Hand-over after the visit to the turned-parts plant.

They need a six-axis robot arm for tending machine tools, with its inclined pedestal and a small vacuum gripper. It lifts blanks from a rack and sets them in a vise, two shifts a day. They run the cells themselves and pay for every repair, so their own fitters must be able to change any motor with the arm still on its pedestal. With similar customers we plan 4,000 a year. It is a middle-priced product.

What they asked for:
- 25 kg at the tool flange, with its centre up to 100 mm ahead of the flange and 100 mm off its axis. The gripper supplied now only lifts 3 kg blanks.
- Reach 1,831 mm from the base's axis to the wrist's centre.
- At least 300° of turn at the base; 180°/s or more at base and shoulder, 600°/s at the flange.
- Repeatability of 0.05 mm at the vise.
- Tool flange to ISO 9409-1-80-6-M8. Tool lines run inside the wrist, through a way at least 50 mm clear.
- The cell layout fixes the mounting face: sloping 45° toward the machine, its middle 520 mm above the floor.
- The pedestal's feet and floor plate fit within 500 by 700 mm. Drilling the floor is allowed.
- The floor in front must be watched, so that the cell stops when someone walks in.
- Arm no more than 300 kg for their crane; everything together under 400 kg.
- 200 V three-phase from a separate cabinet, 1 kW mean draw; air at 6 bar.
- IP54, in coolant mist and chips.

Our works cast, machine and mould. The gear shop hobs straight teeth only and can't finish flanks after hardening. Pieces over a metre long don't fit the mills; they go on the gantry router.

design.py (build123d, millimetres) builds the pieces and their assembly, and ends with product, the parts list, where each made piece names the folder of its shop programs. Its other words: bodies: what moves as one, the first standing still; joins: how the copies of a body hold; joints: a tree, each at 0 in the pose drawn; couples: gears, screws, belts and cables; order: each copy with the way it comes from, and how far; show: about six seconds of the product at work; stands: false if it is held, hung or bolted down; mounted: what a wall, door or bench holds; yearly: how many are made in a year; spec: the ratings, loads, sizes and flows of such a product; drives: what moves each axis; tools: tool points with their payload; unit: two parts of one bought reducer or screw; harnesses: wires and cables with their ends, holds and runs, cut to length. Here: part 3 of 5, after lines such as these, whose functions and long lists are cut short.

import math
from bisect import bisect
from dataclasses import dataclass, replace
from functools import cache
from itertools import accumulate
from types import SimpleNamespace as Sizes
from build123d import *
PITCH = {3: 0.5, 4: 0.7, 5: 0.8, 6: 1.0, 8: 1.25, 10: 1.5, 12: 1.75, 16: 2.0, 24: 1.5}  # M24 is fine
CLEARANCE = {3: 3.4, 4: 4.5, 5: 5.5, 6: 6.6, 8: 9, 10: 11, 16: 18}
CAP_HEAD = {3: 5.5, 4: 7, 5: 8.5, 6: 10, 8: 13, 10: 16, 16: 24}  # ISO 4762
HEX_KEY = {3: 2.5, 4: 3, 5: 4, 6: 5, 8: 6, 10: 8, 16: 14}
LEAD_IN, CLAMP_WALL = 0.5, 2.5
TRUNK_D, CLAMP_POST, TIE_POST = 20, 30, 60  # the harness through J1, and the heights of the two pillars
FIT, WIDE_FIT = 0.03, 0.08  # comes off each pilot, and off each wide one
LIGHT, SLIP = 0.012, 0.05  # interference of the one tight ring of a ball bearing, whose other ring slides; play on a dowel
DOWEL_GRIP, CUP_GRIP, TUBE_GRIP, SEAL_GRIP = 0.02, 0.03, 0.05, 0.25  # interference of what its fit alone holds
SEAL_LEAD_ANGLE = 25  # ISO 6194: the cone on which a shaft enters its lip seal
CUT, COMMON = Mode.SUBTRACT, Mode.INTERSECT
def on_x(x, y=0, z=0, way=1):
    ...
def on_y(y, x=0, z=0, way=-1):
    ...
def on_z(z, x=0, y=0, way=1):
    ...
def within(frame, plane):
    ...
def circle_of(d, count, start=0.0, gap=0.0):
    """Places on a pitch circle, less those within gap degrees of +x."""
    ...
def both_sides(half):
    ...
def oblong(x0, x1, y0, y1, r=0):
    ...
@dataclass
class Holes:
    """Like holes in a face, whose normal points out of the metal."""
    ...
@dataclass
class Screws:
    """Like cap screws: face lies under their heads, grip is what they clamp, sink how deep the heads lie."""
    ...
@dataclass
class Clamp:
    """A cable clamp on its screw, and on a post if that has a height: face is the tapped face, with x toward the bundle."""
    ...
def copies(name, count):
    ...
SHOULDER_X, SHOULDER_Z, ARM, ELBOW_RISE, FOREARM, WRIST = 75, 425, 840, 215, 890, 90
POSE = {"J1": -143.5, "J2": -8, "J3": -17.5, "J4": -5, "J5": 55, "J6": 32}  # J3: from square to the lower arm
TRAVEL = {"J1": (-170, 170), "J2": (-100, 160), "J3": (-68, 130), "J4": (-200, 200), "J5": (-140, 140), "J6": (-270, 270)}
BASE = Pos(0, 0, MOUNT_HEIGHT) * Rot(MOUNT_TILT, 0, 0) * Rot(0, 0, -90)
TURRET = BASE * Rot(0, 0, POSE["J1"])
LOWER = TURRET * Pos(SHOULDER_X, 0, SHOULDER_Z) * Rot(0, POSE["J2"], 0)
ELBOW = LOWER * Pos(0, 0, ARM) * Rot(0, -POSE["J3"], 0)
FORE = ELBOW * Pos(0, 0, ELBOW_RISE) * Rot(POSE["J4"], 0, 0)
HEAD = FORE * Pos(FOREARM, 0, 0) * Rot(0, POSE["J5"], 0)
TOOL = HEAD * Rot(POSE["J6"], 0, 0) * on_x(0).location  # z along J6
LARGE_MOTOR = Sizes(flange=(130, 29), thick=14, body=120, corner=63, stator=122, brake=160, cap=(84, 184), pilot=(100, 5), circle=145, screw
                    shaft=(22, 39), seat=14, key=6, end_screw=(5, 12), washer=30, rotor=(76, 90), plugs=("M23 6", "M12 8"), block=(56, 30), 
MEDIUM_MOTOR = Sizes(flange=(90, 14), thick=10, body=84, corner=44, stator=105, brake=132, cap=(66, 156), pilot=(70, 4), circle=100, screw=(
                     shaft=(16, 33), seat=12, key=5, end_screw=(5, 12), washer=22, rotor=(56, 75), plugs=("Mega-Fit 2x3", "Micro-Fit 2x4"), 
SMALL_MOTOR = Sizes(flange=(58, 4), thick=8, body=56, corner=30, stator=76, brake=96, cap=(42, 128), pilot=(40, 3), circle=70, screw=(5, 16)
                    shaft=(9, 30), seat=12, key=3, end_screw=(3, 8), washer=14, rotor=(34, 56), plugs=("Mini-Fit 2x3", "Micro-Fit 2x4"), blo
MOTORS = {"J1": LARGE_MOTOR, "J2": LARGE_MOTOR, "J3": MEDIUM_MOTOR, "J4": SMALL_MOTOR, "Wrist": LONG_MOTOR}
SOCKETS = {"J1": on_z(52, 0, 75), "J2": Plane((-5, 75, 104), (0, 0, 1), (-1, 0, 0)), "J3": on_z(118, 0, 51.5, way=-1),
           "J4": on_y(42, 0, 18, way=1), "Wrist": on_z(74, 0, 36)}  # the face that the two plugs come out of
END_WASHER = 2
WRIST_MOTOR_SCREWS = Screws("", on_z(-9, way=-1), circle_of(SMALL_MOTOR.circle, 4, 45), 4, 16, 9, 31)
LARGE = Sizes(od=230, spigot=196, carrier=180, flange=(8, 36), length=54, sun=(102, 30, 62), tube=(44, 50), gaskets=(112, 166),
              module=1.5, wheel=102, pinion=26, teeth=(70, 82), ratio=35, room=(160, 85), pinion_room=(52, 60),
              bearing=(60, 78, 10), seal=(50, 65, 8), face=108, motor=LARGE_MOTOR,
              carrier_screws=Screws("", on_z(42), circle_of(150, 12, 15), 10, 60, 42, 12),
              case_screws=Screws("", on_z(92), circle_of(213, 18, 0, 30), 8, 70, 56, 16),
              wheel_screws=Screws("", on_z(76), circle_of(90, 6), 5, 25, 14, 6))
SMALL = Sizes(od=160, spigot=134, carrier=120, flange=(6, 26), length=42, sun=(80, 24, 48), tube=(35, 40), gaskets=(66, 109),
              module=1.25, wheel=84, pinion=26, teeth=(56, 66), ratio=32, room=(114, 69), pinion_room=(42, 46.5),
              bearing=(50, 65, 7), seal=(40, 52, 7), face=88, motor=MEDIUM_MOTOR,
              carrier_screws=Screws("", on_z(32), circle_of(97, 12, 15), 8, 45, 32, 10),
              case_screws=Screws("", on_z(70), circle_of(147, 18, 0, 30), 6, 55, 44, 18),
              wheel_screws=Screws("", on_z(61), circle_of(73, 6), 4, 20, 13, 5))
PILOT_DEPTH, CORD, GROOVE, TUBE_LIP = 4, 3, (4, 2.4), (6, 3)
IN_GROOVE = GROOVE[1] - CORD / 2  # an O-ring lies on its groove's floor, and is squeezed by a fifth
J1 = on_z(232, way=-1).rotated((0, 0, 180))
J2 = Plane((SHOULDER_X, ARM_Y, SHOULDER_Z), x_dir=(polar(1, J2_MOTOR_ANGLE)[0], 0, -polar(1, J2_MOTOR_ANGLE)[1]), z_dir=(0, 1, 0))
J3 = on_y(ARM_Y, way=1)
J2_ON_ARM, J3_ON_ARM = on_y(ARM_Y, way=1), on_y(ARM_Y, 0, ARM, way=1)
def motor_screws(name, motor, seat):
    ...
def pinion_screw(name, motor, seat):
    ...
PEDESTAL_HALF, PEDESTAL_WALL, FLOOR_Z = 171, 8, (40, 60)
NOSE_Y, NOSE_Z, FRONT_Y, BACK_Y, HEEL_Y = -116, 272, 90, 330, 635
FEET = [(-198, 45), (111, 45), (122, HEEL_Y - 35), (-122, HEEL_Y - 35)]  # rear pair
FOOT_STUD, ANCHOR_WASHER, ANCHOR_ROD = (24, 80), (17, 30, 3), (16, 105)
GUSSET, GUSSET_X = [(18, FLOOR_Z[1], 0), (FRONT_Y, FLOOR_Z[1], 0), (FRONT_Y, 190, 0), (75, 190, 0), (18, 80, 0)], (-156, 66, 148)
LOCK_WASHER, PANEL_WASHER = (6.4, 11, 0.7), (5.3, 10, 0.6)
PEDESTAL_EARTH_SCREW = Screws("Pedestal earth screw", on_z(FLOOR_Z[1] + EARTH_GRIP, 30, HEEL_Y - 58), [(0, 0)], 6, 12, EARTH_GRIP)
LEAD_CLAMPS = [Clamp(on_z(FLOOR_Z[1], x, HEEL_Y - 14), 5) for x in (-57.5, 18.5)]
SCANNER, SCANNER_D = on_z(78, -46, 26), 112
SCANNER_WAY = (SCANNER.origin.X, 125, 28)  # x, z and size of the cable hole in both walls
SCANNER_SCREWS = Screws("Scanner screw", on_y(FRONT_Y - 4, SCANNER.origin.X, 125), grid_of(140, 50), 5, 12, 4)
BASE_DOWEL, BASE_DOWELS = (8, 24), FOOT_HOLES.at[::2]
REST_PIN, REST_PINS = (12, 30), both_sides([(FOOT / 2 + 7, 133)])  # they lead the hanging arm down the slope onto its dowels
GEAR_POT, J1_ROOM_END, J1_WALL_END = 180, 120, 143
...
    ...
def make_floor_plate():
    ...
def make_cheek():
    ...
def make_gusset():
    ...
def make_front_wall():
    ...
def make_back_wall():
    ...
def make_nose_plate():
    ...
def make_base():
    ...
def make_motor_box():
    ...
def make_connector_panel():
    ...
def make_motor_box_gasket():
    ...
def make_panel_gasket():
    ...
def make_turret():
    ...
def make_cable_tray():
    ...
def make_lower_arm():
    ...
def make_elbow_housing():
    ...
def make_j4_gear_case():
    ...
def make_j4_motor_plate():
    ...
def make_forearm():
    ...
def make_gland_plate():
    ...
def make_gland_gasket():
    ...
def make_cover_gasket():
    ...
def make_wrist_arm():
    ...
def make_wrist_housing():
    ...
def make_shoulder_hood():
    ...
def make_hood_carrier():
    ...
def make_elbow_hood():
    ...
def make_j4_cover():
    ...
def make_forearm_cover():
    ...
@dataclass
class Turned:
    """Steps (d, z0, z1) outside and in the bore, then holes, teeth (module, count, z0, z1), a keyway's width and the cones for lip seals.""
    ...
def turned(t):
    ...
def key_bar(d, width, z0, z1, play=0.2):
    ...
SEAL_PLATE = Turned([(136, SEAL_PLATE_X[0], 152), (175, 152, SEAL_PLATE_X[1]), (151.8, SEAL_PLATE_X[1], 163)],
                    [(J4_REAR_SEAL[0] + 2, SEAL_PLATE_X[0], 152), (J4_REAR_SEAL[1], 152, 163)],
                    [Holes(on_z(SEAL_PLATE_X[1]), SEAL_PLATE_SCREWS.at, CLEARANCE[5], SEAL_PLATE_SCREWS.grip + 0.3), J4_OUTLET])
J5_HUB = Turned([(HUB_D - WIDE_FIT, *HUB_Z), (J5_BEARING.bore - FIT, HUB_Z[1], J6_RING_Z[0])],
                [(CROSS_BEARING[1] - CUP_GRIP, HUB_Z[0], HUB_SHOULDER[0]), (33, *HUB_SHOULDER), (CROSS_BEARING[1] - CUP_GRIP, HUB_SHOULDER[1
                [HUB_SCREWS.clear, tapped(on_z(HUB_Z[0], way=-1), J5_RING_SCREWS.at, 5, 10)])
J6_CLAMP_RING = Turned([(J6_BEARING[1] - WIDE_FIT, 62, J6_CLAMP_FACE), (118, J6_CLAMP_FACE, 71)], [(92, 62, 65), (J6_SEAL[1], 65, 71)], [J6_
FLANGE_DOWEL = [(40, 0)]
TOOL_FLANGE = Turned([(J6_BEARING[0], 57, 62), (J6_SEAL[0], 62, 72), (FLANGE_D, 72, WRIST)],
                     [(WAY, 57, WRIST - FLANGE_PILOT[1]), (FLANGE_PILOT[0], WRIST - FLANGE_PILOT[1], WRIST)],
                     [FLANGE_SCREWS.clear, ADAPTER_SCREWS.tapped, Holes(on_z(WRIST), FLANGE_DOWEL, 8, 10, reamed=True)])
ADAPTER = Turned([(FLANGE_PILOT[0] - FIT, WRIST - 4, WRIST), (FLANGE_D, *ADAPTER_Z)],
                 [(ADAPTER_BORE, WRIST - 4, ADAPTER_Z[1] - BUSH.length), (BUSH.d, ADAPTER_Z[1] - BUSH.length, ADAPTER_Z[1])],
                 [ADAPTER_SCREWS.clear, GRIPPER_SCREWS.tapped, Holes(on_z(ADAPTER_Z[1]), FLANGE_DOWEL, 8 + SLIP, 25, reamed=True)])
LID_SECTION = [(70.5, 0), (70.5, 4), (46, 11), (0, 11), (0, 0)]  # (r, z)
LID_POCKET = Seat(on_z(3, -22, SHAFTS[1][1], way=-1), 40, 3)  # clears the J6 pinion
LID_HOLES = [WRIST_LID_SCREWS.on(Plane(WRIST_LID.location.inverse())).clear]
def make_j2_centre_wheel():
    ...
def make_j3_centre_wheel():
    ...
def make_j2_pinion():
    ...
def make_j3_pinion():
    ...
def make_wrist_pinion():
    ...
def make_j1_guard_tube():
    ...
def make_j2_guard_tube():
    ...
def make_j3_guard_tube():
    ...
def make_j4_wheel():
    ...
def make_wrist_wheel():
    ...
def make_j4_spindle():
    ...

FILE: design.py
def make_seal_plate():
    return turned(SEAL_PLATE)


def make_j5_hub():
    return turned(J5_HUB)


def make_j6_clamp_ring():
    return turned(J6_CLAMP_RING)


def make_tool_flange():
    return turned(TOOL_FLANGE)


def make_gripper_adapter():
    return turned(ADAPTER)


def make_wrist_lid():
    with BuildPart() as p:
        revolve(half_section(LID_SECTION), Axis.Z)
        add([face_groove(LID_GASKET), *cutters([LID_POCKET, *LID_HOLES])], mode=CUT)
    return p.part


def screwed_ring(bore, outside, thickness, screws):
    with BuildPart() as p:
        with BuildSketch():
            Circle(outside / 2)
            Circle(bore / 2, mode=CUT)
            with Locations(*screws.at):
                Circle(CLEARANCE[screws.size] / 2, mode=CUT)
        extrude(amount=thickness)
    return p.part


def make_rear_ring():
    return screwed_ring(*REAR_RING, REAR_RING_SCREWS)


def make_bearing_retainer():
    return screwed_ring(*RETAINER, RETAINER_SCREWS)


def left_and_right(half):
    return [*half, *((-x, y, r) for x, y, r in reversed(half))]


BRACKET_HOLES = [EJECTOR_SCREWS.on(e).tapped for e in EJECTORS]


def make_gripper_bracket():
    b = BRACKET
    root = on_y(SETBACK - b.drop, 0, ADAPTER_Z[1])
    with BuildPart() as p:
        extrude(sketch(left_and_right(BRACKET_LEG), on_z(ADAPTER_Z[1])), b.thick, dir=(0, 0, 1))
        add(Solid.revolve(sketch(oblong(-b.half, b.half, 0, b.thick), root), b.bend, Axis(root.origin + (0, 0, b.thick + b.radius), (-1, 0, 0))))
        add(slab(left_and_right(CROSS_BAR), DECK_PLANE, -b.thick, 0))
        add([rod(ADAPTER_BORE, 0, b.thick, on_z(ADAPTER_Z[1])), *cutters([GRIPPER_SCREWS.clear, *BRACKET_HOLES])], mode=CUT)
    return p.part


# ---------------------------------------------------------------- bought units and standard parts
@cache
def make_cap_screw(d, length):
    r, edge = CAP_HEAD[d] / 2, d / 10
    with BuildPart() as p:
        revolve(half_section([(0, -length), (d / 2 - 0.5, -length), (d / 2, 0.5 - length), (d / 2, 0), (r, 0), (r, d - edge), (r - edge, d), (0, d)]), Axis.Z)
        with BuildSketch(on_z(d)):
            RegularPolygon(HEX_KEY[d] / 2, 6, major_radius=False)
        extrude(amount=-0.55 * d, mode=CUT)
    return p.part


@cache
def make_tapping_screw(d, length):
    with BuildPart() as p:
        revolve(half_section([(0, -length), (0.4, -length), (d / 2, 0.8 * d - length), (d / 2, 0), (4, 0), (4, 2), (2.6, 3.5), (0, 3.5)]), Axis.Z)
        extrude(sketch(hexagon(3), on_z(3.5)), -1.9, mode=CUT)
    return p.part


@cache
def make_ring(bore, outside, width):
    with BuildPart() as p:
        with BuildSketch():
            Circle(outside / 2)
            if bore:
                Circle(bore / 2, mode=CUT)
        extrude(amount=width)
    return p.part


def make_dowel(d, length):
    return make_ring(0, d + 0.01, length)  # m6


def make_needle_bearing(bore, outside, width):
    return make_ring(bore, outside + 0.02, width)  # the drawn cup in its free state


def race(bore, outside, width, play=0.0):
    r, ridge = (bore + 0.32 * (outside - bore) + play) / 2, 0.08 * (outside - bore)
    return [(r, 0), (r, width / 2 - ridge), (r + ridge, width / 2), (r, width / 2 + ridge), (r, width)]


@cache
def make_inner_ring(bore, outside, width):
    with BuildPart() as p:
        revolve(half_section([(bore / 2, 0), *race(bore, outside, width), (bore / 2, width)]), Axis.Z)
    return p.part


@cache
def make_outer_ring(bore, outside, width):
    with BuildPart() as p:
        revolve(half_section([(outside / 2, 0), *race(bore, outside, width, 0.1), (outside / 2, width)]), Axis.Z)
    return p.part


@cache
def make_oil_seal(shaft, outside, width):
    r, rim = shaft / 2, (outside + SEAL_GRIP) / 2
    middle, lip = (r + rim) / 2, r - 0.125 * (rim - r)  # lip and rim in their free state
    with BuildPart() as p:
        revolve(half_section([(r + 0.4, 0), (rim, 0), (rim, width), (middle + 0.7, width), (middle, width / 3), (middle - 0.7, width - 0.5), (r, width - 0.5), (lip, 0.75 * width), (lip, 0.6 * width), (r, 0.4 * width)]), Axis.Z)
    return p.part


@cache
def make_o_ring(bore):
    with BuildPart() as p:
        Torus((bore + CORD) / 2, CORD / 2)
    return p.part


def face_groove(bore):
    return make_ring(bore, bore + 2 * GROOVE[0], GROOVE[1])


def make_end_washer(motor):
    return make_ring(CLEARANCE[motor.end_screw[0]], motor.washer, END_WASHER)


def octagon(motor):
    half = motor.body / 2
    short = motor.corner * math.sqrt(2) - half
    return both_sides([(half, short, 3), (short, half, 3), (-short, half, 3), (-half, short, 3)])


def motor_sockets(axis):
    """The mouths of the power and the encoder socket."""
    width = MOTORS[axis].block[0]
    return [within(SOCKETS[axis], on_z(0, share * width)) for share in (-0.22, 0.3)]


@cache
def make_stator(axis):
    m = MOTORS[axis]
    half, (width, height) = m.flange[0] / 2, m.block
    with BuildPart() as p:
        extrude(sketch(oblong(-half, half, -half, half, m.flange[1])), m.thick)
        add(slab(octagon(m), Plane.XY, m.thick, m.stator))
        add(spun(stepped([(m.pilot[0] - FIT, -m.pilot[1], 1)])))
        add(slab(oblong(-width / 2, width / 2, -height / 2, height / 2, 2), SOCKETS[axis], -18, 0))
        add(slab(oblong(-8, 8, m.body / 2, m.body / 2 + 2), Plane.XY, m.thick + 10, m.brake - 6))
        add([rod(share * height, -2, 0, mouth) for share, mouth in zip((0.75, 0.5), motor_sockets(axis))], mode=CUT)
        add([rod(m.shaft[0] + 3.06, -10, m.stator), face_groove(m.gasket)], mode=CUT)
        add(rod(m.rotor[0] + 1, m.thick + 3, m.thick + m.rotor[1] + 5), mode=CUT)
        add((WRIST_MOTOR_SCREWS.tapped if axis == "Wrist" else motor_screws("", m, Plane.XY).clear).cutters(), mode=CUT)
    return p.part


def rotor_thread(motor):
    return pinion_screw("", motor, Plane.XY).tapped


@cache
def make_rotor(axis):
    m = MOTORS[axis]
    (d, length), core = m.shaft, m.thick + 4
    with BuildPart() as p:
        revolve(half_section(stepped([(d, -length, m.seat - length), (d + 3, m.seat - length, core), (m.rotor[0], core, core + m.rotor[1]), (d + 3, core + m.rotor[1], m.brake - 1)])), Axis.Z)
        add(key_bar(d, m.key, 1 - length, m.seat - length - 1))
        add(rotor_thread(m).cutters(), mode=CUT)
    return p.part


@cache
def make_brake(axis):
    m = MOTORS[axis]
    with BuildPart() as p:
        extrude(sketch(octagon(m), on_z(m.stator), 0.5), m.brake - m.stator, dir=(0, 0, 1))
        add(rod(m.shaft[0] + 4, m.stator, m.brake), mode=CUT)
    return p.part


@cache
def make_encoder(axis):
    m = MOTORS[axis]
    with BuildPart() as p:
        add(rod(m.cap[0], m.brake, m.cap[1]))
        fillet(p.edges().sort_by(Axis.Z)[-1], 11)
    return p.part


def make_reducer_case(j):
    groove = (j.length - 3 - GROOVE[0], j.length - 3)
    dimples = [Holes(on_x(j.od / 2, 0, sum(j.flange) / 2 + 4), [(0, 0)], j.case_screws.size, 0.8).on(Plane.XY.rotated((0, 0, 22.5 * k))) for k in range(16)]
    return turned(Turned([(j.od, *j.flange), (j.spigot - WIDE_FIT, j.flange[1], groove[0]), (j.spigot - 5, *groove), (j.spigot - WIDE_FIT, groove[1], j.length)],
                         [(j.carrier, j.flange[0], j.length)],
                         [j.case_screws.tapped, *dimples]))


def make_reducer_carrier(j):
    d = j.tube[1]
    with BuildPart() as p:
        add(turned(Turned([(j.carrier - WIDE_FIT, 0, j.length)], [(d + 2 * TUBE_LIP[0] + 1, 0, TUBE_LIP[1]), (d + 1, TUBE_LIP[1], j.sun[1]), (j.sun[0], j.sun[1], j.length)], [j.carrier_screws.clear])))
        add([face_groove(bore) for bore in j.gaskets], mode=CUT)
    return p.part


def make_reducer_sun(j):
    d, z0, z1 = j.sun
    return turned(Turned([(d - 0.08, z0 + 0.05, z1), (j.tube[1] + 8 - 2 * WIDE_FIT, z1, z1 + 3)], [(j.tube[1] + 2, z0 + 0.05, z1 + 3)], [j.wheel_screws.tapped]))


def make_roller_inner(bearing, screws):
    return turned(Turned([(bearing.split - 0.08, *bearing.inner)], [(bearing.bore, *bearing.inner)], [screws.clear]))


def make_roller_outer(bearing, screws):
    return turned(Turned([(bearing.od - WIDE_FIT, *bearing.outer)], [(bearing.split, *bearing.outer)], [screws.clear]))


# The shop has no generator for bevel and hypoid teeth, so these come as lapped pairs
def bevel_gear(gears, teeth, mate, body, holes=()):
    rim, gaps = bevel(gears, teeth, mate)
    with BuildPart() as p:
        revolve(half_section([*rim, *body]), Axis.Z)
        add(gaps, mode=CUT)
        for tool in holes:
            add(tool, mode=CUT)
    return p.part


def make_j1_bevel_wheel():
    g = J1_BEVEL
    back, end = g.apex - LARGE.sun[2], g.apex - J1_ROOM_END
    body = [(68, back), (29, back), (29, back - 4), (26, back - 4), (26, end - 10), (30, end - 10), (30, end), (32, end), (32, 20), (50, 20)]
    return bevel_gear(g, g.wheel, g.pinion, body, [J1_WHEEL_SCREWS.on(on_z(g.apex, way=-1)).clear.cutters()])


def make_j1_bevel_pinion():
    g, m = J1_BEVEL, LARGE_MOTOR
    end = -J1_MOTOR.origin.X - m.shaft[1]
    body = [(18, 80), (18, end + m.seat), (11, end + m.seat), (11, end), (2.75, end), (2.75, end - END_WASHER), (5, end - END_WASHER), (5, 59)]
    return bevel_gear(g, g.pinion, g.wheel, body, [key_bar(m.shaft[0], m.key, end, end + m.seat, 0)])


def make_j6_bevel_wheel():
    g, r, track, end, cone = J6_BEVEL, WAY / 2, J6_REAR_SEAL[0] / 2, 16, 1.5  # the cone leads its track into the rear seal
    body = [(42.5, 38), (42.5, J6_BEARING_X), (40, J6_BEARING_X), (40, 56.8), (r, 56.8), (r, end),
            (track - cone, end), (track, end + cone / math.tan(math.radians(SEAL_LEAD_ANGLE))), (track, 30.5)]
    return bevel_gear(g, g.wheel, g.pinion, body, [FLANGE_SCREWS.tapped.cutters()])


def splines(d, end):
    """ISO 14, 6 x 16 x 20."""
    bar = slab(oblong(7, d, -2, 2), Plane.XY, J6_RING_Z[0], end) & rod(d, J6_RING_Z[0], end)
    return [bar.rotate(Axis.Z, 60 * k) for k in range(6)]


def make_j6_bevel_pinion():
    g, start, end = J6_BEVEL, J6_RING_Z[0], J6_RING_Z[1]
    body = [(26, 48), (11.5, 48), (11.5, HUB_Z[0]), (10, HUB_Z[0]), (10, start), (8, start), (8, end), (0, end), (0, 40)]
    with BuildPart() as p:
        add(bevel_gear(g, g.pinion, g.wheel, body, [J6_RING_SCREW.tapped.cutters()]))
        add(splines(19.8, end))
    return p.part


def hypoid_ring(blank, g, teeth):
    gap = hypoid_gap(g).moved(teeth.location)
    with BuildPart() as p:
        add(turned(blank))
        add([gap.rotate(Axis.Z, 360 * k / g.ring) for k in range(g.ring)], mode=CUT)
    return p.part


def make_j4_ring_gear():
    g, span = J4_HYPOID, (J4_TEETH.origin.Z + ring_tips(J4_HYPOID), 226)
    return hypoid_ring(Turned([(g.face[1], *span)], [(g.face[0], *span)], [J4_RING_SCREWS.tapped]), g, J4_TEETH)


def make_j5_ring_gear():
    g, tips = J5_HYPOID, J5_TEETH.origin.Z - ring_tips(J5_HYPOID)
    return hypoid_ring(Turned([(86, 72, 73), (g.face[1], 73, tips)], [(50, 72, 75), (g.face[0], 75, tips)], [J5_RING_SCREWS.clear]), g, J5_TEETH)


def make_j6_ring_gear():
    g, tips, (start, end) = J6_HYPOID, J6_TEETH.origin.Z - ring_tips(J6_HYPOID), J6_RING_Z
    with BuildPart() as p:
        add(hypoid_ring(Turned([(25, start, 81), (g.face[1], 81, tips)], [(16, start, end), (g.face[0], end, tips)]), g, J6_TEETH))
        add(splines(20, end), mode=CUT)
    return p.part


def make_hypoid_pinion(g):
    (toe, heel), tip, journal, seat = g.thread, g.d / 2 + g.module, (NEEDLE_BEARING[0] - FIT) / 2, (THRUST_BEARING[0] + LIGHT) / 2
    body, tail, end = g.journal + NEEDLE_BEARING[2] + 1, g.thrust + THRUST_BEARING[2] - 0.5, g.wheel + WHEEL_HUB.width + LOCKNUT[2] + 0.5
    shank = [(0, heel), (g.d / 2, heel), (g.neck / 2, heel + 2), (g.neck / 2, g.journal - 3), (journal, g.journal - 1), (journal, body), (SHAFT_BODY / 2, body + 3),
             (SHAFT_BODY / 2, g.thrust), (seat, g.thrust), (seat, tail - LEAD_IN), (seat - LEAD_IN, tail), (WHEEL_HUB.bore / 2, tail),
             (WHEEL_HUB.bore / 2, end - LEAD_IN), (WHEEL_HUB.bore / 2 - LEAD_IN, end), (0, end)]
    with BuildPart() as p:
        revolve(half_section([(0, toe), (tip - 1, toe), (tip, toe + 1), (tip, heel), (0, heel)]), Axis.Z)
        for groove in thread_grooves(g):
            add(groove, mode=CUT)
        revolve(half_section(shank), Axis.Z)  # the thread's run-out is a plain cone
        add(key_bar(WHEEL_HUB.bore, WHEEL_HUB.key, tail + 2, g.wheel + WHEEL_HUB.width - 1.5))
    return p.part


def make_locknut():
    bore, outside, width = LOCKNUT
    with BuildPart() as p:
        revolve(half_section([(bore / 2, 0), (8.5, 0), (outside / 2, 1.4), (outside / 2, width), (bore / 2, width)]), Axis.Z)
        with PolarLocations(outside / 2, 4):
            Box(4, 3, 2 * width, mode=CUT)
    return p.part


@cache
def make_buffer(d, height, stud, length):
    with BuildPart() as p:
        revolve(half_section(stepped([(stud, -length, 0), (d, 0, height)])), Axis.Z)
        extrude(sketch(hexagon(8), on_z(height)), -6, mode=CUT)
    return p.part


def hexagon(flats):
    return circle_of(flats / math.cos(math.pi / 6), 6)


def make_levelling_foot():
    (d, top), bore = FOOT_STUD, ANCHOR_WASHER[0]
    with BuildPart() as p:
        revolve(half_section([(0, 0), (28, 0), (28, 5), (14, 15), (d / 2, 15), (d / 2, top), (0, top)]), Axis.Z)
        extrude(sketch(hexagon(27), on_z(15)), 12)
        add(rod(bore, 0, top), mode=CUT)
    return p.part


def make_nut(d, flats, height):
    return plate(hexagon(flats), Plane.XY, height, [Holes(on_z(height), [(0, 0)], d, height + 1)])


def make_scanner():
    back = FRONT_Y - SCANNER.origin.Y
    with BuildPart() as p:
        revolve(half_section([(0, 10), (48, 10), (SCANNER_D / 2, 70), (SCANNER_D / 2, 118), (0, 118)]), Axis.Z)
        add(slab(oblong(-44, 44, 0, back), Plane.XY, 14, 110))
        add(slab(oblong(-80, 80, 12, 82, 6), on_y(back), 0, 4))
        add(SCANNER_SCREWS.on(Plane(SCANNER.location.inverse())).clear.cutters(), mode=CUT)
    return p.part


def make_panel_socket(columns, rows, pitch):
    (w, h), (width, length) = PANEL_CUTOUT, SOCKET_FLANGE
    with BuildPart() as p:
        extrude(sketch(oblong(-width / 2, width / 2, -length / 2, length / 2, 4)), 4)
        add([slab(oblong(-20, 20, -46.5, 46.5, 4), Plane.XY, 4, 29), slab(oblong(1 - w / 2, w / 2 - 1, 1 - h / 2, h / 2 - 1, 4), Plane.XY, -10, 0)])
        add(slab(oblong(-w / 2, w / 2, -h / 2, h / 2, 2), Plane.XY, 12, 29), mode=CUT)
        add([rod(2.5, 4, 12, Plane(place)) for place in GridLocations(pitch, pitch, columns, rows).local_locations], mode=CUT)
        add(Holes(on_z(4), SOCKET_HOLES, CLEARANCE[SOCKET_SCREWS.size], 5).cutters(), mode=CUT)
    return p.part


def make_grommet(d, wall, bore):
    return turned(Turned([(d + 1.6, -2.5, 0), (d, 0, wall), (d + 7, wall, wall + 2.5)], [(bore, -2.5, wall + 2.5)]))


def make_blanking_cap(d, wall):
    r = d / 2
    with BuildPart() as p:
        revolve(half_section([(0, -2), (r - 1, -2), (r + 0.8, 0), (r, 0), (r, wall), (r + 2, wall), (r + 1, wall + 1.5), (r - 2, wall + 1.5), (r - 2.5, 0), (0, 0)]), Axis.Z)
    return p.part


def make_conduit_bush():
    span = (ADAPTER_Z[1] - BUSH.length, ADAPTER_Z[1] + BUSH.squeeze)
    return turned(Turned([(BUSH.d + 2 * SEAL_GRIP, *span)], holes=[Holes(on_z(span[1]), [(x, 0) for x in BUSH.at], BUSH.hole, BUSH.length + 1)]))


def make_battery_box():
    w, h, depth = BATTERY
    with BuildPart() as p:
        extrude(sketch(oblong(-w / 2, w / 2, -h / 2, h / 2, 8)), depth)
        chamfer(p.faces().sort_by(Axis.Z)[-1].edges(), 3)
        add(slab(oblong(-83, 83, -8, 8, 4), Plane.XY, 0, 3))
        add(replace(BATTERY_SCREWS, face=on_z(3)).clear.cutters(), mode=CUT)
    return p.part


@cache
def make_cable_clamp(d):
    eye = Clamp(Plane.XY, d).eye
    with BuildPart() as p:
        extrude(sketch(oblong(-7.5, eye.origin.X, -7.5, 7.5, 2)), 2)
        add(rod(d + 2 * CLAMP_WALL - 0.2, -7.5, 7.5, eye))
        add([rod(d, -8, 8, eye), rod(CLEARANCE[6], 0, 2)], mode=CUT)
    return p.part


@cache
def make_post(height):
    with BuildPart() as p:
        extrude(sketch(hexagon(10)), height)
        add(rod(6, -10, 0))
        add(rod(6, height - 12, height), mode=CUT)
    return p.part


@cache
def make_grease_plug():
    with BuildPart() as p:
        revolve(half_section(stepped([(8, -8, 0)])), Axis.Z)
        extrude(sketch(hexagon(4)), -4, mode=CUT)
    return p.part


def make_ejector():
    length, width, height = EJECTOR
    with BuildPart() as p:
        extrude(sketch(oblong(-length / 2, length / 2, -width / 2, width / 2, 3)), height)
        chamfer(p.faces().sort_by(Axis.Z)[-1].edges(), 1.5)
        add(rod(12, 0, 3, EJECTOR_PORT))
        add([rod(6, -12, 3, EJECTOR_PORT), *cutters([EJECTOR_SCREWS.clear, VACUUM_PORT])], mode=CUT)
        add(rod(4, -length, 0, EJECTOR_PORT) + rod(3, 38, 50, on_z(0, 10)), mode=CUT)  # nozzle through to the exhaust, and its suction branch
    return p.part

def make_cup_holder():
    with BuildPart() as p:
        extrude(sketch(hexagon(17), CUP_SEAT), 14, dir=(0, 0, 1))
        add(rod(12, -44, -14, CUP_SEAT))
        add(slab(oblong(EJECTOR[0] / 2, CUP_X + 9, -8, 8, 2), Plane.XY, 42, 58))
        add(rod(VACUUM_PORT.d, -8, 0, VACUUM_PORT.face))
        add(rod(8, -9, 0, CUP_SEAT), mode=CUT)
        add(rod(4, -53, 0, CUP_SEAT) + rod(3, -8, CUP_X - EJECTOR[0] / 2, VACUUM_PORT.face), mode=CUT)
    return p.part


def make_suction_cup():
    r, h = CUP[0] / 2, CUP[1]
    with BuildPart() as p:
        revolve(half_section([(2, -7), (4, -7), (4, 0), (8, 0), (8, 4), (r, 8), (9, 12), (r, h), (r - 1.5, h), (7, 12), (12, 8), (2, 5)]), Axis.Z)
    return p.part


# ---------------------------------------------------------------- assembly
def at(link, plane, z=0.0):
    return link * plane.offset(z).location


def flipped(link, plane, z):
    return link * within(plane, on_z(z, way=-1)).location


def angle_in(plane, direction):
    return math.degrees(math.atan2(direction.dot(plane.y_dir), direction.dot(plane.x_dir)))


def meshing(wheel, motor, gears):
    """A motor's rotor, turned so that its pinion meshes with the wheel as that stands."""
    across = motor.origin - wheel.origin
    across -= wheel.z_dir * across.dot(wheel.z_dir)
    return within(Plane(motor.origin, -across, motor.z_dir), Plane.XY.rotated((0, 0, (180 + angle_in(wheel, across) * gears.wheel) / gears.pinion)))


def hypoid_meshing(g, link, teeth, along):
    """A pinion shaft in its link, turned so that it meshes with the ring's teeth as those stand."""
    ring = Plane(link.inverse() * teeth)
    mesh = Plane(ring.origin, along, ring.z_dir)
    shaft = within(mesh, Plane((0, g.offset, 0), x_dir=(0, 0, -1), z_dir=(1, 0, 0)))
    return within(shaft, Plane.XY.rotated((0, 0, angle_in(mesh, ring.x_dir) * g.ring / g.starts)))


def spot(link, *p):
    return [round(v, 3) for v in (link * Pos(*p)).position]


def way(link, *p):
    return [round(v, 7) for v in ((link * Pos(*p)).position - link.position).normalized()]


J1_ROTOR = within(J1_MOTOR, Plane.XY.rotated((0, 0, 90)))
J2_ROTOR, J3_ROTOR = meshing(J2, J2_MOTOR, LARGE), meshing(J3, J3_MOTOR, SMALL)
J6_CROSS = within(J5, Plane.XY.rotated((0, 0, (180 - POSE["J6"] * J6_BEVEL.wheel) / J6_BEVEL.pinion)))
J4_PINION = hypoid_meshing(J4_HYPOID, ELBOW, at(at(FORE, J4_ON_ARM), J4_TEETH), J4_SHAFT.z_dir)
J5_PINION = hypoid_meshing(J5_HYPOID, FORE, at(at(HEAD, J5), J5_TEETH), (-1, 0, 0))
J6_PINION = hypoid_meshing(J6_HYPOID, FORE, at(at(HEAD, J6_CROSS), J6_TEETH), (-1, 0, 0))
J4_ROTOR = meshing(J4_PINION, J4_MOTOR, J4_GEARS)
J5_ROTOR, J6_ROTOR = (meshing(*pair, WRIST_GEARS) for pair in zip((J5_PINION, J6_PINION), WRIST_MOTORS))
PINION_SHAFTS = [(ELBOW, J4_PINION, J4_HYPOID), (FORE, J5_PINION, J5_HYPOID), (FORE, J6_PINION, J6_HYPOID)]
ROOM = Location()
CLAMPS = {"Trunk clamp-1": (TURRET, TURRET_CLAMP), "Cable clamp-1": (LOWER, ARM_CLAMP), "Small clamp-1": (ELBOW, ELBOW_CLAMP),
          "Cable clamp-2": (at(ELBOW, J4_SIDE), J4_CLAMP), "Cable clamp-3": (FORE, FOREARM_CLAMP),
          **{f"Conduit clamp-{k + 1}": (LOWER, c) for k, c in enumerate(PACK_CLAMPS[:2])}, "Conduit clamp-3": (ELBOW, WEB_CLAMP),
          **{f"Lead clamp-{k + 1}": (ROOM, c) for k, c in enumerate(LEAD_CLAMPS)}, "Trunk clamp-2": (BASE, BASE_CLAMP)}
TIE_POSTS = [(BASE, BASE_POST), *((ELBOW, post) for post in ELBOW_POSTS), (BASE, BASE_CLAMP.face)]
EARTH_POINTS = [(BASE, EARTH_SCREW), (ROOM, PEDESTAL_EARTH_SCREW), (BASE, PANEL_EARTH_SCREW)]
GREASE_PORTS = [(link, port) for link, ports in ((BASE, J1_GREASE), (TURRET, J2_GREASE), (ELBOW, [*J3_GREASE, J4_GREASE, J4_OUTLET.on(J4)]),
                                                 (ELBOW, [port.on(J4_SIDE) for port in J4_SPUR_GREASE]),
                                                 (FORE, [J5_GREASE, *WRIST_SPUR_GREASE]), (HEAD, [J6_GREASE])) for port in ports]

if __name__ == "__main__":
    large_cases, large_carriers = [(BASE, J1), (TURRET, J2)], [(TURRET, J1), (LOWER, J2_ON_ARM)]
    large_motors, large_rotors = [(BASE, J1_MOTOR), (TURRET, J2_MOTOR)], [(BASE, J1_ROTOR), (TURRET, J2_ROTOR)]
    large_bearings = [(BASE, J1, J1_ROOM_END), (TURRET, J2, LARGE.room[1])]
    small_rotors, shafts = [(ELBOW, J4_ROTOR), (FORE, J5_ROTOR), (FORE, J6_ROTOR)], [shaft[:2] for shaft in PINION_SHAFTS]
    cheek, gusset, foot, locknut = make_cheek(), make_gusset(), make_levelling_foot(), make_locknut()
    case, carrier, sun = make_reducer_case(LARGE), make_reducer_carrier(LARGE), make_reducer_sun(LARGE)
    wrist_pinion, wrist_wheel, ejector, holder, cup = make_wrist_pinion(), make_wrist_wheel(), make_ejector(), make_cup_holder(), make_suction_cup()
    j1_wheel_screws, j2_wheel_screws = J1_WHEEL_SCREWS.on(J1, "J1 wheel screw"), LARGE.wheel_screws.on(J2, "J2 wheel screw")
    j3_wheel_screws = SMALL.wheel_screws.on(J3, "J3 wheel screw")
    end_screws = [pinion_screw("Pinion screw", m, r).placed(link)[0] for m, (link, r) in zip((LARGE_MOTOR, LARGE_MOTOR, MEDIUM_MOTOR), (*large_rotors, (ELBOW, J3_ROTOR)))]

    assembly = Compound(children=[
        ROOM * make_floor_plate(),  # Floor plate-1
        *[Pos(x, 0, 0) * cheek for x in (-PEDESTAL_HALF, PEDESTAL_HALF - PEDESTAL_WALL)],  # Cheek
        ROOM * make_front_wall(),  # Front wall-1
        ROOM * make_back_wall(),  # Back wall-1
        ROOM * make_nose_plate(),  # Nose plate-1
        *[Pos(x, 0, 0) * gusset for x in GUSSET_X],  # Gusset
        BASE * make_top_plate(),  # Top plate-1
        *[BASE * Pos(*p, -BASE_DOWEL[1] / 2) * make_dowel(*BASE_DOWEL) for p in BASE_DOWELS],  # Base dowel
        *[BASE * Pos(*p, -REST_PIN[1] / 2) * make_dowel(*REST_PIN) for p in REST_PINS],  # Rest pin
        *[Pos(*p) * foot for p in FEET],  # Levelling foot
        *[Pos(*p, FLOOR_Z[1]) * make_nut(FOOT_STUD[0], 36, 12) for p in FEET],  # Foot nut
        *[Pos(*p, ANCHOR_ROD[1]) * rod(ANCHOR_ROD[0], -ANCHOR_ROD[1], 0) for p in FEET],  # Anchor rod
        *[Pos(*p, FOOT_STUD[1]) * make_ring(*ANCHOR_WASHER) for p in FEET],  # Anchor washer
        *[Pos(*p, FOOT_STUD[1] + ANCHOR_WASHER[2]) * make_nut(ANCHOR_ROD[0], 24, 14.8) for p in FEET],  # Anchor nut
        at(ROOM, SCANNER) * make_scanner(),  # Safety scanner-1
        *[at(ROOM, SCANNER, z) * make_ring(0, SCANNER_D, 10) for z in (0, 118)],  # Scanner cap
        at(ROOM, on_y(BACK_Y, *SCANNER_WAY[:2], way=1)) * make_grommet(SCANNER_WAY[2], PEDESTAL_WALL, 20),  # Grommet-1
        *SCANNER_SCREWS.placed(ROOM),  # Scanner screw
        BASE * make_base(),  # Base-1
        *ANCHOR_SCREWS.placed(BASE),  # Anchor screw
        *EARTH_SCREW.placed(BASE),  # Earth screw
        *PEDESTAL_EARTH_SCREW.placed(ROOM),  # Pedestal earth screw
        *PANEL_EARTH_SCREW.placed(BASE),  # Panel earth screw
        *[at(link, s.face, -LOCK_WASHER[2]) * make_ring(*LOCK_WASHER) for link, s in EARTH_POINTS],  # Earth lock washer
        BASE * make_motor_box(),  # Motor box-1
        BASE * make_motor_box_gasket(),  # Motor box gasket-1
        *BOX_SCREWS.placed(BASE),  # Motor box screw
        BASE * make_connector_panel(),  # Connector panel-1
        BASE * make_panel_gasket(),  # Panel gasket-1
        *[at(BASE, PANEL_FACE) * Pos(*p) * make_ring(*PANEL_WASHER) for p in PANEL_SCREWS.at],  # Panel lock washer
        *PANEL_SCREWS.placed(BASE),  # Panel screw
        at(BASE, SOCKET_SEATS[0]) * make_panel_socket(4, 10, 6),  # Panel socket-1
        at(BASE, SOCKET_SEATS[1]) * make_panel_socket(6, 12, 4),  # Signal socket-1
        *SOCKET_SCREWS.placed(BASE),  # Socket screw
        at(BASE, BATTERY_BOX) * make_battery_box(),  # Battery box-1
        *BATTERY_SCREWS.placed(BASE),  # Battery box screw
        *[at(*p) * case for p in large_cases],  # Large reducer case
        *[at(*p) * carrier for p in large_carriers],  # Large reducer carrier
        *[at(*p) * sun for p in large_cases],  # Large reducer sun
        *[at(*p, LARGE.length - 5) * make_o_ring(LARGE.spigot - 5) for p in large_cases],  # Large case O-ring
        *[at(*p, IN_GROOVE) * make_o_ring(LARGE.gaskets[0]) for p in large_carriers],  # Large carrier O-ring
        *[at(*p, IN_GROOVE) * make_o_ring(LARGE.gaskets[1]) for p in large_carriers],  # Large rim O-ring
        *[at(*p, IN_GROOVE) * make_o_ring(LARGE_MOTOR.gasket) for p in large_motors],  # Large motor O-ring
        *[at(*p) * make_inner_ring(*LARGE.bearing) for p in large_bearings],  # Large wheel bearing inner
        *[at(*p) * make_outer_ring(*LARGE.bearing) for p in large_bearings],  # Large wheel bearing outer
        *[flipped(link, j, z + 19) * make_oil_seal(*LARGE.seal) for link, j, z in large_bearings],  # Large tube seal
        at(BASE, J1_MOTOR) * make_stator("J1"),  # J1 motor stator-1
        at(TURRET, J2_MOTOR) * make_stator("J2"),  # J2 motor stator-1
        *[at(*p) * make_rotor("J1") for p in large_rotors],  # Large motor rotor
        *[at(*p) * make_brake("J1") for p in large_motors],  # Large motor brake
        *[at(*p) * make_encoder("J1") for p in large_motors],  # Large motor encoder
        *end_screws,  # Pinion screw
        at(TURRET, J1) * make_j1_guard_tube(),  # J1 guard tube-1
        flipped(BASE, J1, J1_BEVEL.apex) * make_j1_bevel_wheel(),  # J1 bevel wheel-1
        at(BASE, J1_ROTOR, J1_MOTOR.origin.X) * make_j1_bevel_pinion(),  # J1 bevel pinion-1
        *j1_wheel_screws.placed(BASE),  # J1 wheel screw
        *J1_CASE_SCREWS.placed(BASE),  # J1 case screw
        *J1_CARRIER_SCREWS.placed(TURRET),  # J1 carrier screw
        *J1_MOTOR_SCREWS.placed(BASE),  # J1 motor screw
        TURRET * make_turret(),  # Turret-1
        at(TURRET, J1_BUFFER_SEAT.face) * make_buffer(*SMALL_BUFFER),  # Small buffer-1
        TURRET * make_shoulder_hood(),  # Shoulder hood-1
        TURRET * make_hood_carrier(),  # Hood carrier-1
        *[at(TURRET, on_z(HOOD_PAD_Z, *p, way=-1)) * make_tapping_screw(*TAPPING_SCREW) for p in HOOD_BOSSES],  # Hood boss screw
        *HOOD_SCREWS.placed(TURRET),  # Shoulder hood screw
        at(TURRET, TRAY_SEAT) * make_cable_tray(),  # Cable tray-1
        *TRAY_SCREWS.placed(at(TURRET, TRAY_SEAT)),  # Cable tray screw
        at(LOWER, J2_ON_ARM) * make_j2_guard_tube(),  # J2 guard tube-1
        at(TURRET, J2) * make_j2_centre_wheel(),  # J2 centre wheel-1
        at(TURRET, J2_ROTOR) * make_j2_pinion(),  # J2 pinion-1
        flipped(TURRET, J2_ROTOR, -LARGE_MOTOR.shaft[1]) * make_end_washer(LARGE_MOTOR),  # Large end washer-1
        *j2_wheel_screws.placed(TURRET),  # J2 wheel screw
        *J2_CASE_SCREWS.placed(TURRET),  # J2 case screw
        *J2_CARRIER_SCREWS.placed(LOWER),  # J2 carrier screw
        *J2_MOTOR_SCREWS.placed(TURRET),  # J2 motor screw
        LOWER * make_lower_arm(),  # Lower arm-1
        at(LOWER, ARM_CAPS[0][0]) * make_blanking_cap(*ARM_CAPS[0][1:]),  # Arm window cap-1
        at(LOWER, ARM_CAPS[1][0]) * make_blanking_cap(*ARM_CAPS[1][1:]),  # Arm eye cap-1
        at(LOWER, J2_BUFFER_SEAT.face) * make_buffer(*LARGE_BUFFER),  # J2 buffer-1
        at(ELBOW, J3) * make_reducer_case(SMALL),  # J3 reducer case-1
        at(LOWER, J3_ON_ARM) * make_reducer_carrier(SMALL),  # J3 reducer carrier-1
        at(ELBOW, J3) * make_reducer_sun(SMALL),  # J3 reducer sun-1
        at(ELBOW, J3, SMALL.length - 5) * make_o_ring(SMALL.spigot - 5),  # J3 case O-ring-1
        at(LOWER, J3_ON_ARM, IN_GROOVE) * make_o_ring(SMALL.gaskets[0]),  # J3 carrier O-ring-1
        at(LOWER, J3_ON_ARM, IN_GROOVE) * make_o_ring(SMALL.gaskets[1]),  # J3 rim O-ring-1
        at(ELBOW, J3_MOTOR, IN_GROOVE) * make_o_ring(MEDIUM_MOTOR.gasket),  # J3 motor O-ring-1
        at(ELBOW, J3, SMALL.room[1]) * make_inner_ring(*SMALL.bearing),  # J3 wheel bearing inner-1
        at(ELBOW, J3, SMALL.room[1]) * make_outer_ring(*SMALL.bearing),  # J3 wheel bearing outer-1
        flipped(ELBOW, J3, SMALL.room[1] + 15) * make_oil_seal(*SMALL.seal),  # J3 tube seal-1
        at(ELBOW, J3_MOTOR) * make_stator("J3"),  # J3 motor stator-1
        at(ELBOW, J3_ROTOR) * make_rotor("J3"),  # J3 motor rotor-1
        at(ELBOW, J3_MOTOR) * make_brake("J3"),  # J3 motor brake-1
        at(ELBOW, J3_MOTOR) * make_encoder("J3"),  # J3 motor encoder-1
        at(LOWER, J3_ON_ARM) * make_j3_guard_tube(),  # J3 guard tube-1
        at(ELBOW, J3) * make_j3_centre_wheel(),  # J3 centre wheel-1
        at(ELBOW, J3_ROTOR) * make_j3_pinion(),  # J3 pinion-1
        flipped(ELBOW, J3_ROTOR, -MEDIUM_MOTOR.shaft[1]) * make_end_washer(MEDIUM_MOTOR),  # End washer-1
        *j3_wheel_screws.placed(ELBOW),  # J3 wheel screw
        *J3_CASE_SCREWS.placed(ELBOW),  # J3 case screw
        *J3_CARRIER_SCREWS.placed(LOWER),  # J3 carrier screw
        *J3_MOTOR_SCREWS.placed(ELBOW),  # J3 motor screw
        ELBOW * make_elbow_housing(),  # Elbow housing-1
        at(ELBOW, J3_BUFFER_SEAT.face) * make_buffer(*SMALL_BUFFER),  # Small buffer-2
        ELBOW * make_elbow_hood(),  # Elbow hood-1
        *ELBOW_HOOD_SCREWS.placed(ELBOW),  # Elbow hood screw
        at(ELBOW, REAR_FACE) * make_rear_ring(),  # Rear ring-1
        *REAR_RING_SCREWS.placed(ELBOW),  # Rear ring screw
        at(ELBOW, J4) * make_seal_plate(),  # Seal plate-1
        *SEAL_PLATE_SCREWS.on(J4).placed(ELBOW),  # Seal plate screw
        at(ELBOW, J4, 152) * make_oil_seal(*J4_REAR_SEAL),  # J4 rear seal-1
        flipped(ELBOW, J4, 255) * make_oil_seal(*J4_SEAL),  # J4 front seal-1
        at(ELBOW, J4) * make_roller_outer(J4_BEARING, J4_BEARING_SCREWS),  # J4 bearing outer-1
        at(FORE, J4_ON_ARM) * make_roller_inner(J4_BEARING, FOREARM_SCREWS),  # J4 bearing inner-1
        *J4_BEARING_SCREWS.on(J4).placed(ELBOW),  # J4 bearing screw
        at(FORE, J4_ON_ARM) * make_j4_spindle(),  # J4 spindle-1
        at(FORE, J4_ON_ARM) * make_j4_ring_gear(),  # J4 ring gear-1
        *J4_RING_SCREWS.on(J4_ON_ARM).placed(FORE),  # J4 ring gear screw
        at(ELBOW, J4_SIDE) * make_j4_gear_case(),  # J4 gear case-1
        at(ELBOW, J4_SIDE) * make_j4_motor_plate(),  # J4 motor plate-1
        *[at(ELBOW, J4_SIDE, J4_CASE_Z[1] - DOWEL[1] / 2) * Pos(*p) * make_dowel(*DOWEL) for p in J4_DOWELS],  # J4 dowel
        *J4_CASE_SCREWS.placed(ELBOW),  # J4 gear case screw
        at(ELBOW, J4_MOTOR) * make_stator("J4"),  # J4 motor stator-1
        at(ELBOW, J4_ROTOR) * make_rotor("J4"),  # J4 motor rotor-1
        at(ELBOW, J4_MOTOR) * make_brake("J4"),  # J4 motor brake-1
        at(ELBOW, J4_MOTOR) * make_encoder("J4"),  # J4 motor encoder-1
        *J4_MOTOR_SCREWS.placed(ELBOW),  # J4 motor screw
        at(ELBOW, J4_SIDE) * make_j4_cover(),  # J4 cover-1
        *J4_COVER_SCREWS.placed(ELBOW),  # J4 cover screw
        *[at(*p, IN_GROOVE) * make_o_ring(SMALL_MOTOR.gasket) for p in small_rotors],  # Small motor O-ring
        *[at(*p) * wrist_pinion for p in small_rotors],  # Wrist pinion
        *[flipped(*p, -SMALL_MOTOR.shaft[1]) * make_end_washer(SMALL_MOTOR) for p in small_rotors],  # Small end washer
        *[pinion_screw("", SMALL_MOTOR, r).placed(link)[0] for link, r in small_rotors],  # Wrist pinion screw
        at(*shafts[0]) * make_j4_wheel(),  # J4 wheel-1
        *[at(*p) * wrist_wheel for p in shafts[1:]],  # Wrist wheel
        at(*shafts[0]) * make_hypoid_pinion(J4_HYPOID),  # J4 hypoid pinion-1
        at(*shafts[1]) * make_hypoid_pinion(J5_HYPOID),  # J5 hypoid pinion-1
        at(*shafts[2]) * make_hypoid_pinion(J6_HYPOID),  # J6 hypoid pinion-1
        *[at(link, shaft, g.journal) * make_needle_bearing(*NEEDLE_BEARING) for link, shaft, g in PINION_SHAFTS],  # Needle bearing
        *[at(link, shaft, g.wheel + WHEEL_HUB.width) * locknut for link, shaft, g in PINION_SHAFTS],  # Shaft locknut
        *[at(FORE, on_x(WRIST_X, *p)) * make_ring(*SUPPORT_WASHER) for p in SHAFTS],  # Support washer
        at(at(ELBOW, J4_SIDE), J4_RETAINER) * make_bearing_retainer(),  # Bearing retainer-1
        *RETAINER_SCREWS.placed(at(ELBOW, J4_SIDE)),  # Retainer screw
        *[at(link, shaft, g.thrust) * make_inner_ring(*THRUST_BEARING) for link, shaft, g in PINION_SHAFTS],  # Shaft bearing inner
        *[at(link, shaft, g.thrust) * make_outer_ring(*THRUST_BEARING) for link, shaft, g in PINION_SHAFTS],  # Shaft bearing outer
        FORE * make_forearm(),  # Forearm-1
        *FOREARM_SCREWS.on(J4_ON_ARM).placed(FORE),  # Forearm screw
        at(FORE, SEAM) * make_forearm_cover(),  # Forearm cover-1
        at(FORE, SEAM) * make_cover_gasket(),  # Cover gasket-1
        FORE * make_gland_plate(),  # Gland plate-1
        FORE * make_gland_gasket(),  # Gland gasket-1
        at(FORE, GLAND) * make_grommet(GLAND_HOLE[2] + 2, GLAND_THICK, 12.5),  # Gland grommet-1
        *GLAND_SCREWS.placed(FORE),  # Gland plate screw
        *FOREARM_COVER_SCREWS.placed(FORE),  # Forearm cover screw
        *[at(FORE, m) * make_stator("Wrist") for m in WRIST_MOTORS],  # Wrist motor stator
        *[at(*p) * make_rotor("Wrist") for p in small_rotors[1:]],  # Wrist motor rotor
        *[at(FORE, m) * make_brake("Wrist") for m in WRIST_MOTORS],  # Wrist motor brake
        *[at(FORE, m) * make_encoder("Wrist") for m in WRIST_MOTORS],  # Wrist motor encoder
        *J5_MOTOR_SCREWS.placed(FORE),  # J5 motor screw
        *J6_MOTOR_SCREWS.placed(FORE),  # J6 motor screw
        FORE * make_wrist_arm(),  # Wrist arm-1
        *[at(FORE, on_x(WRIST_X - DOWEL[1] / 2, *p)) * make_dowel(*DOWEL) for p in WRIST_DOWELS],  # Wrist dowel
        *WRIST_SCREWS.placed(FORE),  # Wrist screw
        *INNER_WRIST_SCREWS.placed(FORE),  # Inner wrist screw
        at(FORE, WRIST_LID) * make_wrist_lid(),  # Wrist lid-1
        at(FORE, WRIST_LID, IN_GROOVE) * make_o_ring(LID_GASKET),  # Wrist lid O-ring-1
        *WRIST_LID_SCREWS.placed(FORE),  # Wrist lid screw
        at(FORE, J5_ON_ARM) * make_roller_outer(J5_BEARING, J5_BEARING_SCREWS),  # J5 bearing outer-1

        at(HEAD, J5) * make_roller_inner(J5_BEARING, J5_RING_SCREWS),  # J5 bearing inner-1
        *J5_BEARING_SCREWS.on(J5_ON_ARM).placed(FORE),  # J5 bearing screw
        at(HEAD, J5) * make_j5_ring_gear(),  # J5 ring gear-1
        *J5_RING_SCREWS.on(J5).placed(HEAD),  # J5 ring gear screw
        at(HEAD, J5) * make_j5_hub(),  # J5 hub-1
        *HUB_SCREWS.on(J5).placed(HEAD),  # J5 hub screw
        HEAD * make_wrist_housing(),  # Wrist housing-1
        *[at(HEAD, J5, z) * make_inner_ring(*CROSS_BEARING) for _, z, _ in J5_HUB.inside[::2]],  # Cross shaft bearing inner
        *[at(HEAD, J5, z) * make_outer_ring(*CROSS_BEARING) for _, z, _ in J5_HUB.inside[::2]],  # Cross shaft bearing outer
        at(HEAD, J6_CROSS) * make_j6_bevel_pinion(),  # J6 bevel pinion-1
        at(HEAD, J6_CROSS) * make_j6_ring_gear(),  # J6 ring gear-1
        at(HEAD, J5, J6_RING_Z[1]) * make_end_washer(MEDIUM_MOTOR),  # End washer-2
        *J6_RING_SCREW.on(J5).placed(HEAD),  # J6 ring gear screw
        TOOL * make_j6_bevel_wheel(),  # J6 bevel wheel-1
        TOOL * Pos(0, 0, J6_BEARING_X) * make_inner_ring(*J6_BEARING),  # J6 bearing inner-1
        TOOL * Pos(0, 0, J6_BEARING_X) * make_outer_ring(*J6_BEARING),  # J6 bearing outer-1
        TOOL * Pos(0, 0, 19) * make_oil_seal(*J6_REAR_SEAL),  # J6 rear seal-1
        flipped(TOOL, Plane.XY, 71) * make_oil_seal(*J6_SEAL),  # J6 front seal-1
        at(HEAD, on_x(0)) * make_j6_clamp_ring(),  # J6 clamp ring-1
        *J6_CLAMP_SCREWS.on(on_x(0)).placed(HEAD),  # J6 clamp ring screw
        TOOL * make_tool_flange(),  # Tool flange-1
        *FLANGE_SCREWS.placed(TOOL),  # Tool flange screw
        TOOL * Pos(*FLANGE_DOWEL[0], WRIST - 8) * make_dowel(8, 16),  # Flange dowel-1
        TOOL * make_gripper_adapter(),  # Gripper adapter-1
        TOOL * make_conduit_bush(),  # Conduit bush-1
        *ADAPTER_SCREWS.placed(TOOL),  # Adapter screw
        TOOL * make_gripper_bracket(),  # Gripper bracket-1
        *GRIPPER_SCREWS.placed(TOOL),  # Gripper screw
        *[at(TOOL, e) * ejector for e in EJECTORS],  # Ejector
        *[at(TOOL, e) * holder for e in EJECTORS],  # Cup holder
        *[at(at(TOOL, e), CUP_SEAT) * cup for e in EJECTORS],  # Suction cup
        *[screw for e in EJECTORS for screw in EJECTOR_SCREWS.on(e).placed(TOOL)],  # Ejector screw
        *[at(link, c.seat) * make_cable_clamp(c.d) for link, c in CLAMPS.values() if c.d == TRUNK_D],  # Trunk clamp
        *[at(link, c.seat) * make_cable_clamp(c.d) for link, c in CLAMPS.values() if c.d == 16],  # Cable clamp
        *[at(link, c.seat) * make_cable_clamp(c.d) for link, c in CLAMPS.values() if c.d == 13],  # Small clamp
        *[at(link, c.seat) * make_cable_clamp(c.d) for link, c in CLAMPS.values() if c.d == PACK_D],  # Conduit clamp
        *[at(ROOM, c.seat) * make_cable_clamp(c.d) for c in LEAD_CLAMPS],  # Lead clamp
        *[at(link, c.seat, 2) * make_cap_screw(6, 12) for link, c in CLAMPS.values()],  # Clamp screw
        *[at(link, c.face) * make_post(c.post) for link, c in CLAMPS.values() if c.post == CLAMP_POST],  # Clamp post
        *[at(*p) * make_post(TIE_POST) for p in TIE_POSTS],  # Tie post
        *[at(link, port.face) * make_grease_plug() for link, port in GREASE_PORTS],  # Grease plug
    ])


# ---------------------------------------------------------------- product
def made(material, finish, *names):
    return {name: {"folder": name.lower().replace(" ", "_"), "material": material, "finish": finish} for name in names}


def bought(what, finish="steel", grams=None, material=None, threads=None, flexible=False):
    entry = {"bought": what, "finish": finish, "grams": grams, "material": material, "threads": threads, "flexible": flexible}
    return {k: v for k, v in entry.items() if v}


def cap_screw(size, length, lock="thread lock", bright=False):
    """The bright ones are coated with zinc flake to ISO 10683, which leaves no hydrogen in the hard steel."""
    return bought(f"ISO4762 M{size}x{length} 12.9 {'zinc flake ' if bright else ''}with {lock}", "zinc steel" if bright else "blackened steel")


def female(holes):
    return [{"male": False, "d": holes.d, "pitch": PITCH[holes.d], "from": spot(holes.face.location, *p, 0), "to": spot(holes.face.location, *p, -holes.thread)} for p in holes.at]


def male(d, z0, z1, pitch=None):
    return [{"male": True, "d": d, "pitch": pitch or PITCH[d], "from": [0, 0, z0], "to": [0, 0, z1]}]


def servo(name, what, motor, grams, stators=(), taps=None):
    """stators names those that differ by where their sockets face; taps are the threads in a flange that has them."""
    finishes = {"stator": "black paint", "rotor": "steel", "brake": "black paint", "encoder": "#c8102e plastic"}
    threads = {"rotor": female(rotor_thread(motor)), "stator": taps and female(replace(taps, thread=motor.thick))}
    return {f"{owner} {part}": bought(what, finish, g, threads=threads.get(part))
            for (part, finish), g in zip(finishes.items(), grams) for owner in (part == "stator" and stators or [name])}


def hypoid_pair(axis, g, taps=None):
    nut, steel = g.wheel + WHEEL_HUB.width, "case-hardening steel 16MnCr5"
    return {f"{axis} ring gear": bought(f"hypoid ring gear, module {g.module}, {g.ring} teeth, case hardened and lapped", material=steel, threads=taps and female(taps)),
            f"{axis} hypoid pinion": bought(f"hypoid pinion shaft with key, module {g.module}, {g.starts}-start, case hardened, ground and lapped", material=steel,
                                            threads=male(LOCKNUT[0], nut - 1.5, nut + LOCKNUT[2] + 0.5, 1))}


def reducer(name, what, j, grams):
    return {f"{name} case": bought(what, "blackened steel", grams[0], threads=female(j.case_screws.tapped)), f"{name} carrier": bought(what, "blackened steel", grams[1]),
            f"{name} sun": bought(what, "steel", grams[2], threads=female(j.wheel_screws.tapped))}


def bearing(name, what, finish="steel"):
    return {f"{name} {ring}": bought(what, finish) for ring in ("inner", "outer")}


def seal(sizes, lip="sprung"):
    return bought("grease seal {} x {} x {}, {} lip, NBR on a steel ring".format(*sizes, lip), "black rubber", material="rubber NBR")


def unit(name, parts, k=1):
    return [f"{name} {part}-{k}" for part in parts.split()]


def rings(name, k=1):
    return unit(name, "inner outer", k)


def put(what, link=None, direction=(0, 0, 1), travel=80):
    what = what.copies if isinstance(what, Screws) else [what] if isinstance(what, str) else what
    return {"put": what, "from": way(link, *direction), "travel": travel} if link else {"put": what}


def led(what, link, *moves):
    return {"put": what, "path": [[length * v for v in way(link, *direction)] for direction, length in moves]}


def drive_in(screws, link):
    return put(screws, link, tuple(screws.face.z_dir), screws.length + screws.sink + 2)


def group(name, first, *steps):
    return {"group": name, "steps": [put(first), *steps]}


def hinge(name, on, moves, place):
    joint = {"name": name, "type": "hinge", "on": on, "moves": moves, "at": spot(place, 0, 0, 0), "axis": way(place, 0, 0, 1)}
    return {**joint, "range": [end - POSE[name] for end in TRAVEL[name]]} if name in TRAVEL else joint


def motor_group(axis, name, k, place, *small_parts):
    stator = f"{name} stator-{k}" if name == "Wrist motor" else f"{axis} motor stator-1"
    return group(f"{axis} motor", [stator, *unit(name, "rotor brake encoder", k)], *(put(part, place, DOWN, 40) for part in small_parts))


def reducer_steps(size, k, axis, place, wheel, wheel_screws):
    """A hollow reducer goes on the link that its carrier drives, from the motor's side.
    Its wheel gets its bearing on the bench press, so that no pressing force passes through the reducer."""
    return [group(f"{axis} wheel", wheel, put(rings(f"{size} wheel bearing", k), place)),
            put(f"{axis} guard tube-1", place), put([f"{size} {seat} O-ring-{k}" for seat in ("carrier", "rim")], place),
            put(unit(f"{size} reducer", "case carrier sun", k), place, UP, 160),
            put(copies(f"{axis} carrier screw", 12), place), put(f"{size} case O-ring-{k}", place), put(f"@{axis} wheel", place, UP, 100),
            put(copies(wheel_screws, 6), place, UP, 30)]


def shaft_end(k, wheel):
    place = at(*PINION_SHAFTS[k - 1][:2])
    return put(wheel, place, UP, 40), put(f"Shaft locknut-{k}", place, UP, 20)


def shaft_group(axis, k, *steps):
    return group(f"{axis} shaft", f"{axis} hypoid pinion-1", put(rings("Shaft bearing", k), at(*PINION_SHAFTS[k - 1][:2])), *steps)


def screwed_in(axis, k):
    """A pinion shaft slides in through its needle bearing, and turns the last of the way into its ring's teeth."""
    link, shaft, g = PINION_SHAFTS[k - 1]
    return {**led([f"@{axis} shaft"], at(link, shaft), (UP, 22), (UP, g.thrust)), "lead": round(lead(g), 5), "at": spot(at(link, shaft), 0, 0, 0)}


def shaft_body(axis, k, wheel):
    return [f"{axis} hypoid pinion-1", wheel, f"Shaft locknut-{k}", f"Shaft bearing inner-{k}"]


def earth_steps(k):
    link, screw = EARTH_POINTS[k - 1]
    return [put(copy, at(link, screw.face), UP, 15) for copy in (f"Earth lock washer-{k}", *screw.copies)]


def clamp_steps(wanted):
    """The clamps go on open, the harness is laid, and their screws then close them."""
    chosen = [(k, copy, at(link, c.face), c) for k, (copy, (link, c)) in enumerate(CLAMPS.items(), 1) if wanted(link)]
    return [*(led([copy], face, (UP, 15), (BACK, 10), (UP, 90)) if c is ARM_CLAMP else put(copy, face, UP, 20) for _, copy, face, c in chosen),
            *(put(f"Clamp screw-{k}", face, UP, 100 if c is ARM_CLAMP else 20) for k, _, face, c in chosen)]


def grease_plugs(link):
    return [f"Grease plug-{k}" for k, (owner, _) in enumerate(GREASE_PORTS, 1) if owner is link]


def with_pinion(copy, k):
    return [copy, f"Wrist pinion-{k}", f"Small end washer-{k}", f"Wrist pinion screw-{k}"]


def one(names):
    return [f"{name}-1" for name in names.split(", ")]


def some(name, *numbers):
    return [f"{name}-{k}" for k in numbers]


def screwed(*sets):
    return [copy for screws in sets for copy in screws.copies]


UP, DOWN, FORWARD, BACK, LEFT, RIGHT = (0, 0, 1), (0, 0, -1), (1, 0, 0), (-1, 0, 0), (0, 1, 0), (0, -1, 0)
YELLOW, BLACK, GREY = "#f0cf0c paint", "#141416 paint", "#3c3c3e paint"
STILL_MOTOR = "stator brake encoder"
ALL_SCREWS = [s for s in list(globals().values()) if isinstance(s, Screws) and s.name]
ON_J1, ON_J2, ON_J3, ON_J4, ON_J5 = at(BASE, J1), at(TURRET, J2), at(ELBOW, J3), at(FORE, J4_ON_ARM), at(HEAD, J5)
ON_J4_SIDE, ON_DECK = at(ELBOW, J4_SIDE), at(TOOL, DECK_PLANE)

OVER_RACK, AT_RACK, SWING = (25, 29, -3, -27, -20, 47), (26, 28, -9, -28, -35, 48), (135, -30, 0, 0, -60, 0)
OVER_VISE, AT_VISE = (243, 29, 18, 25, -18, -106), (241, 28, 13, 27, -28, -107)


# ---------------------------------------------------------------- wiring
def end(copy, place, by, **more):
    return {"on": copy, "by": by, "at": spot(place, 0, 0, 0), "out": way(place, *UP), "row": way(place, *FORWARD), **more}


def via(link, *points):
    return [spot(link, *p) for p in points]


def covered(cover, *run):
    return {"via": list(run), "cover": cover}


def clamped(copy):
    eye = at(CLAMPS[copy][0], CLAMPS[copy][1].eye)
    return {"by": copy, "after": f"Clamp screw-{list(CLAMPS).index(copy) + 1}", "at": spot(eye, 0, 0, 0), "along": way(eye, *UP)}


def motor_ends(axes):
    return {f"{letter}{n}": end(stator, at(place, mouth), by, keyed="by length and label") for n, (stator, kind, place, *_) in SERVOS.items() if n in axes
            for letter, mouth, by in zip("me", motor_sockets(kind), MOTORS[kind].plugs)}


def inline_ends(other, out):
    """The two plug pairs under the elbow hood, at which the harnesses part."""
    return {name: {"by": by, "body": "elbow", "mates": f"{other}.{name}", "at": spot(ELBOW, x, 82, -2), "out": way(ELBOW, *out), "row": way(ELBOW, *UP), "fitted_in_place": True}
            for name, by, x in (("wrist power", "Mini-Fit 2x9", -46), ("wrist signal", "Micro-Fit 2x12", -59))}


def contact(plug, n, pin):
    """Where one wire of axis n lies in a plug. Phases and earth of J1 and J2 take the power socket's eight large contacts."""
    before = {"power": 4 * (n - 1) if pin <= len(PHASES) else 18 + 2 * n, "signal": len(ENCODER) * (n - 1), "wrist power": 6 * (n - 4), "wrist signal": len(ENCODER) * (n - 4)}
    return str(M23_PINS[pin - 1] if plug in ("m1", "m2") else before.get(plug, 0) + pin)
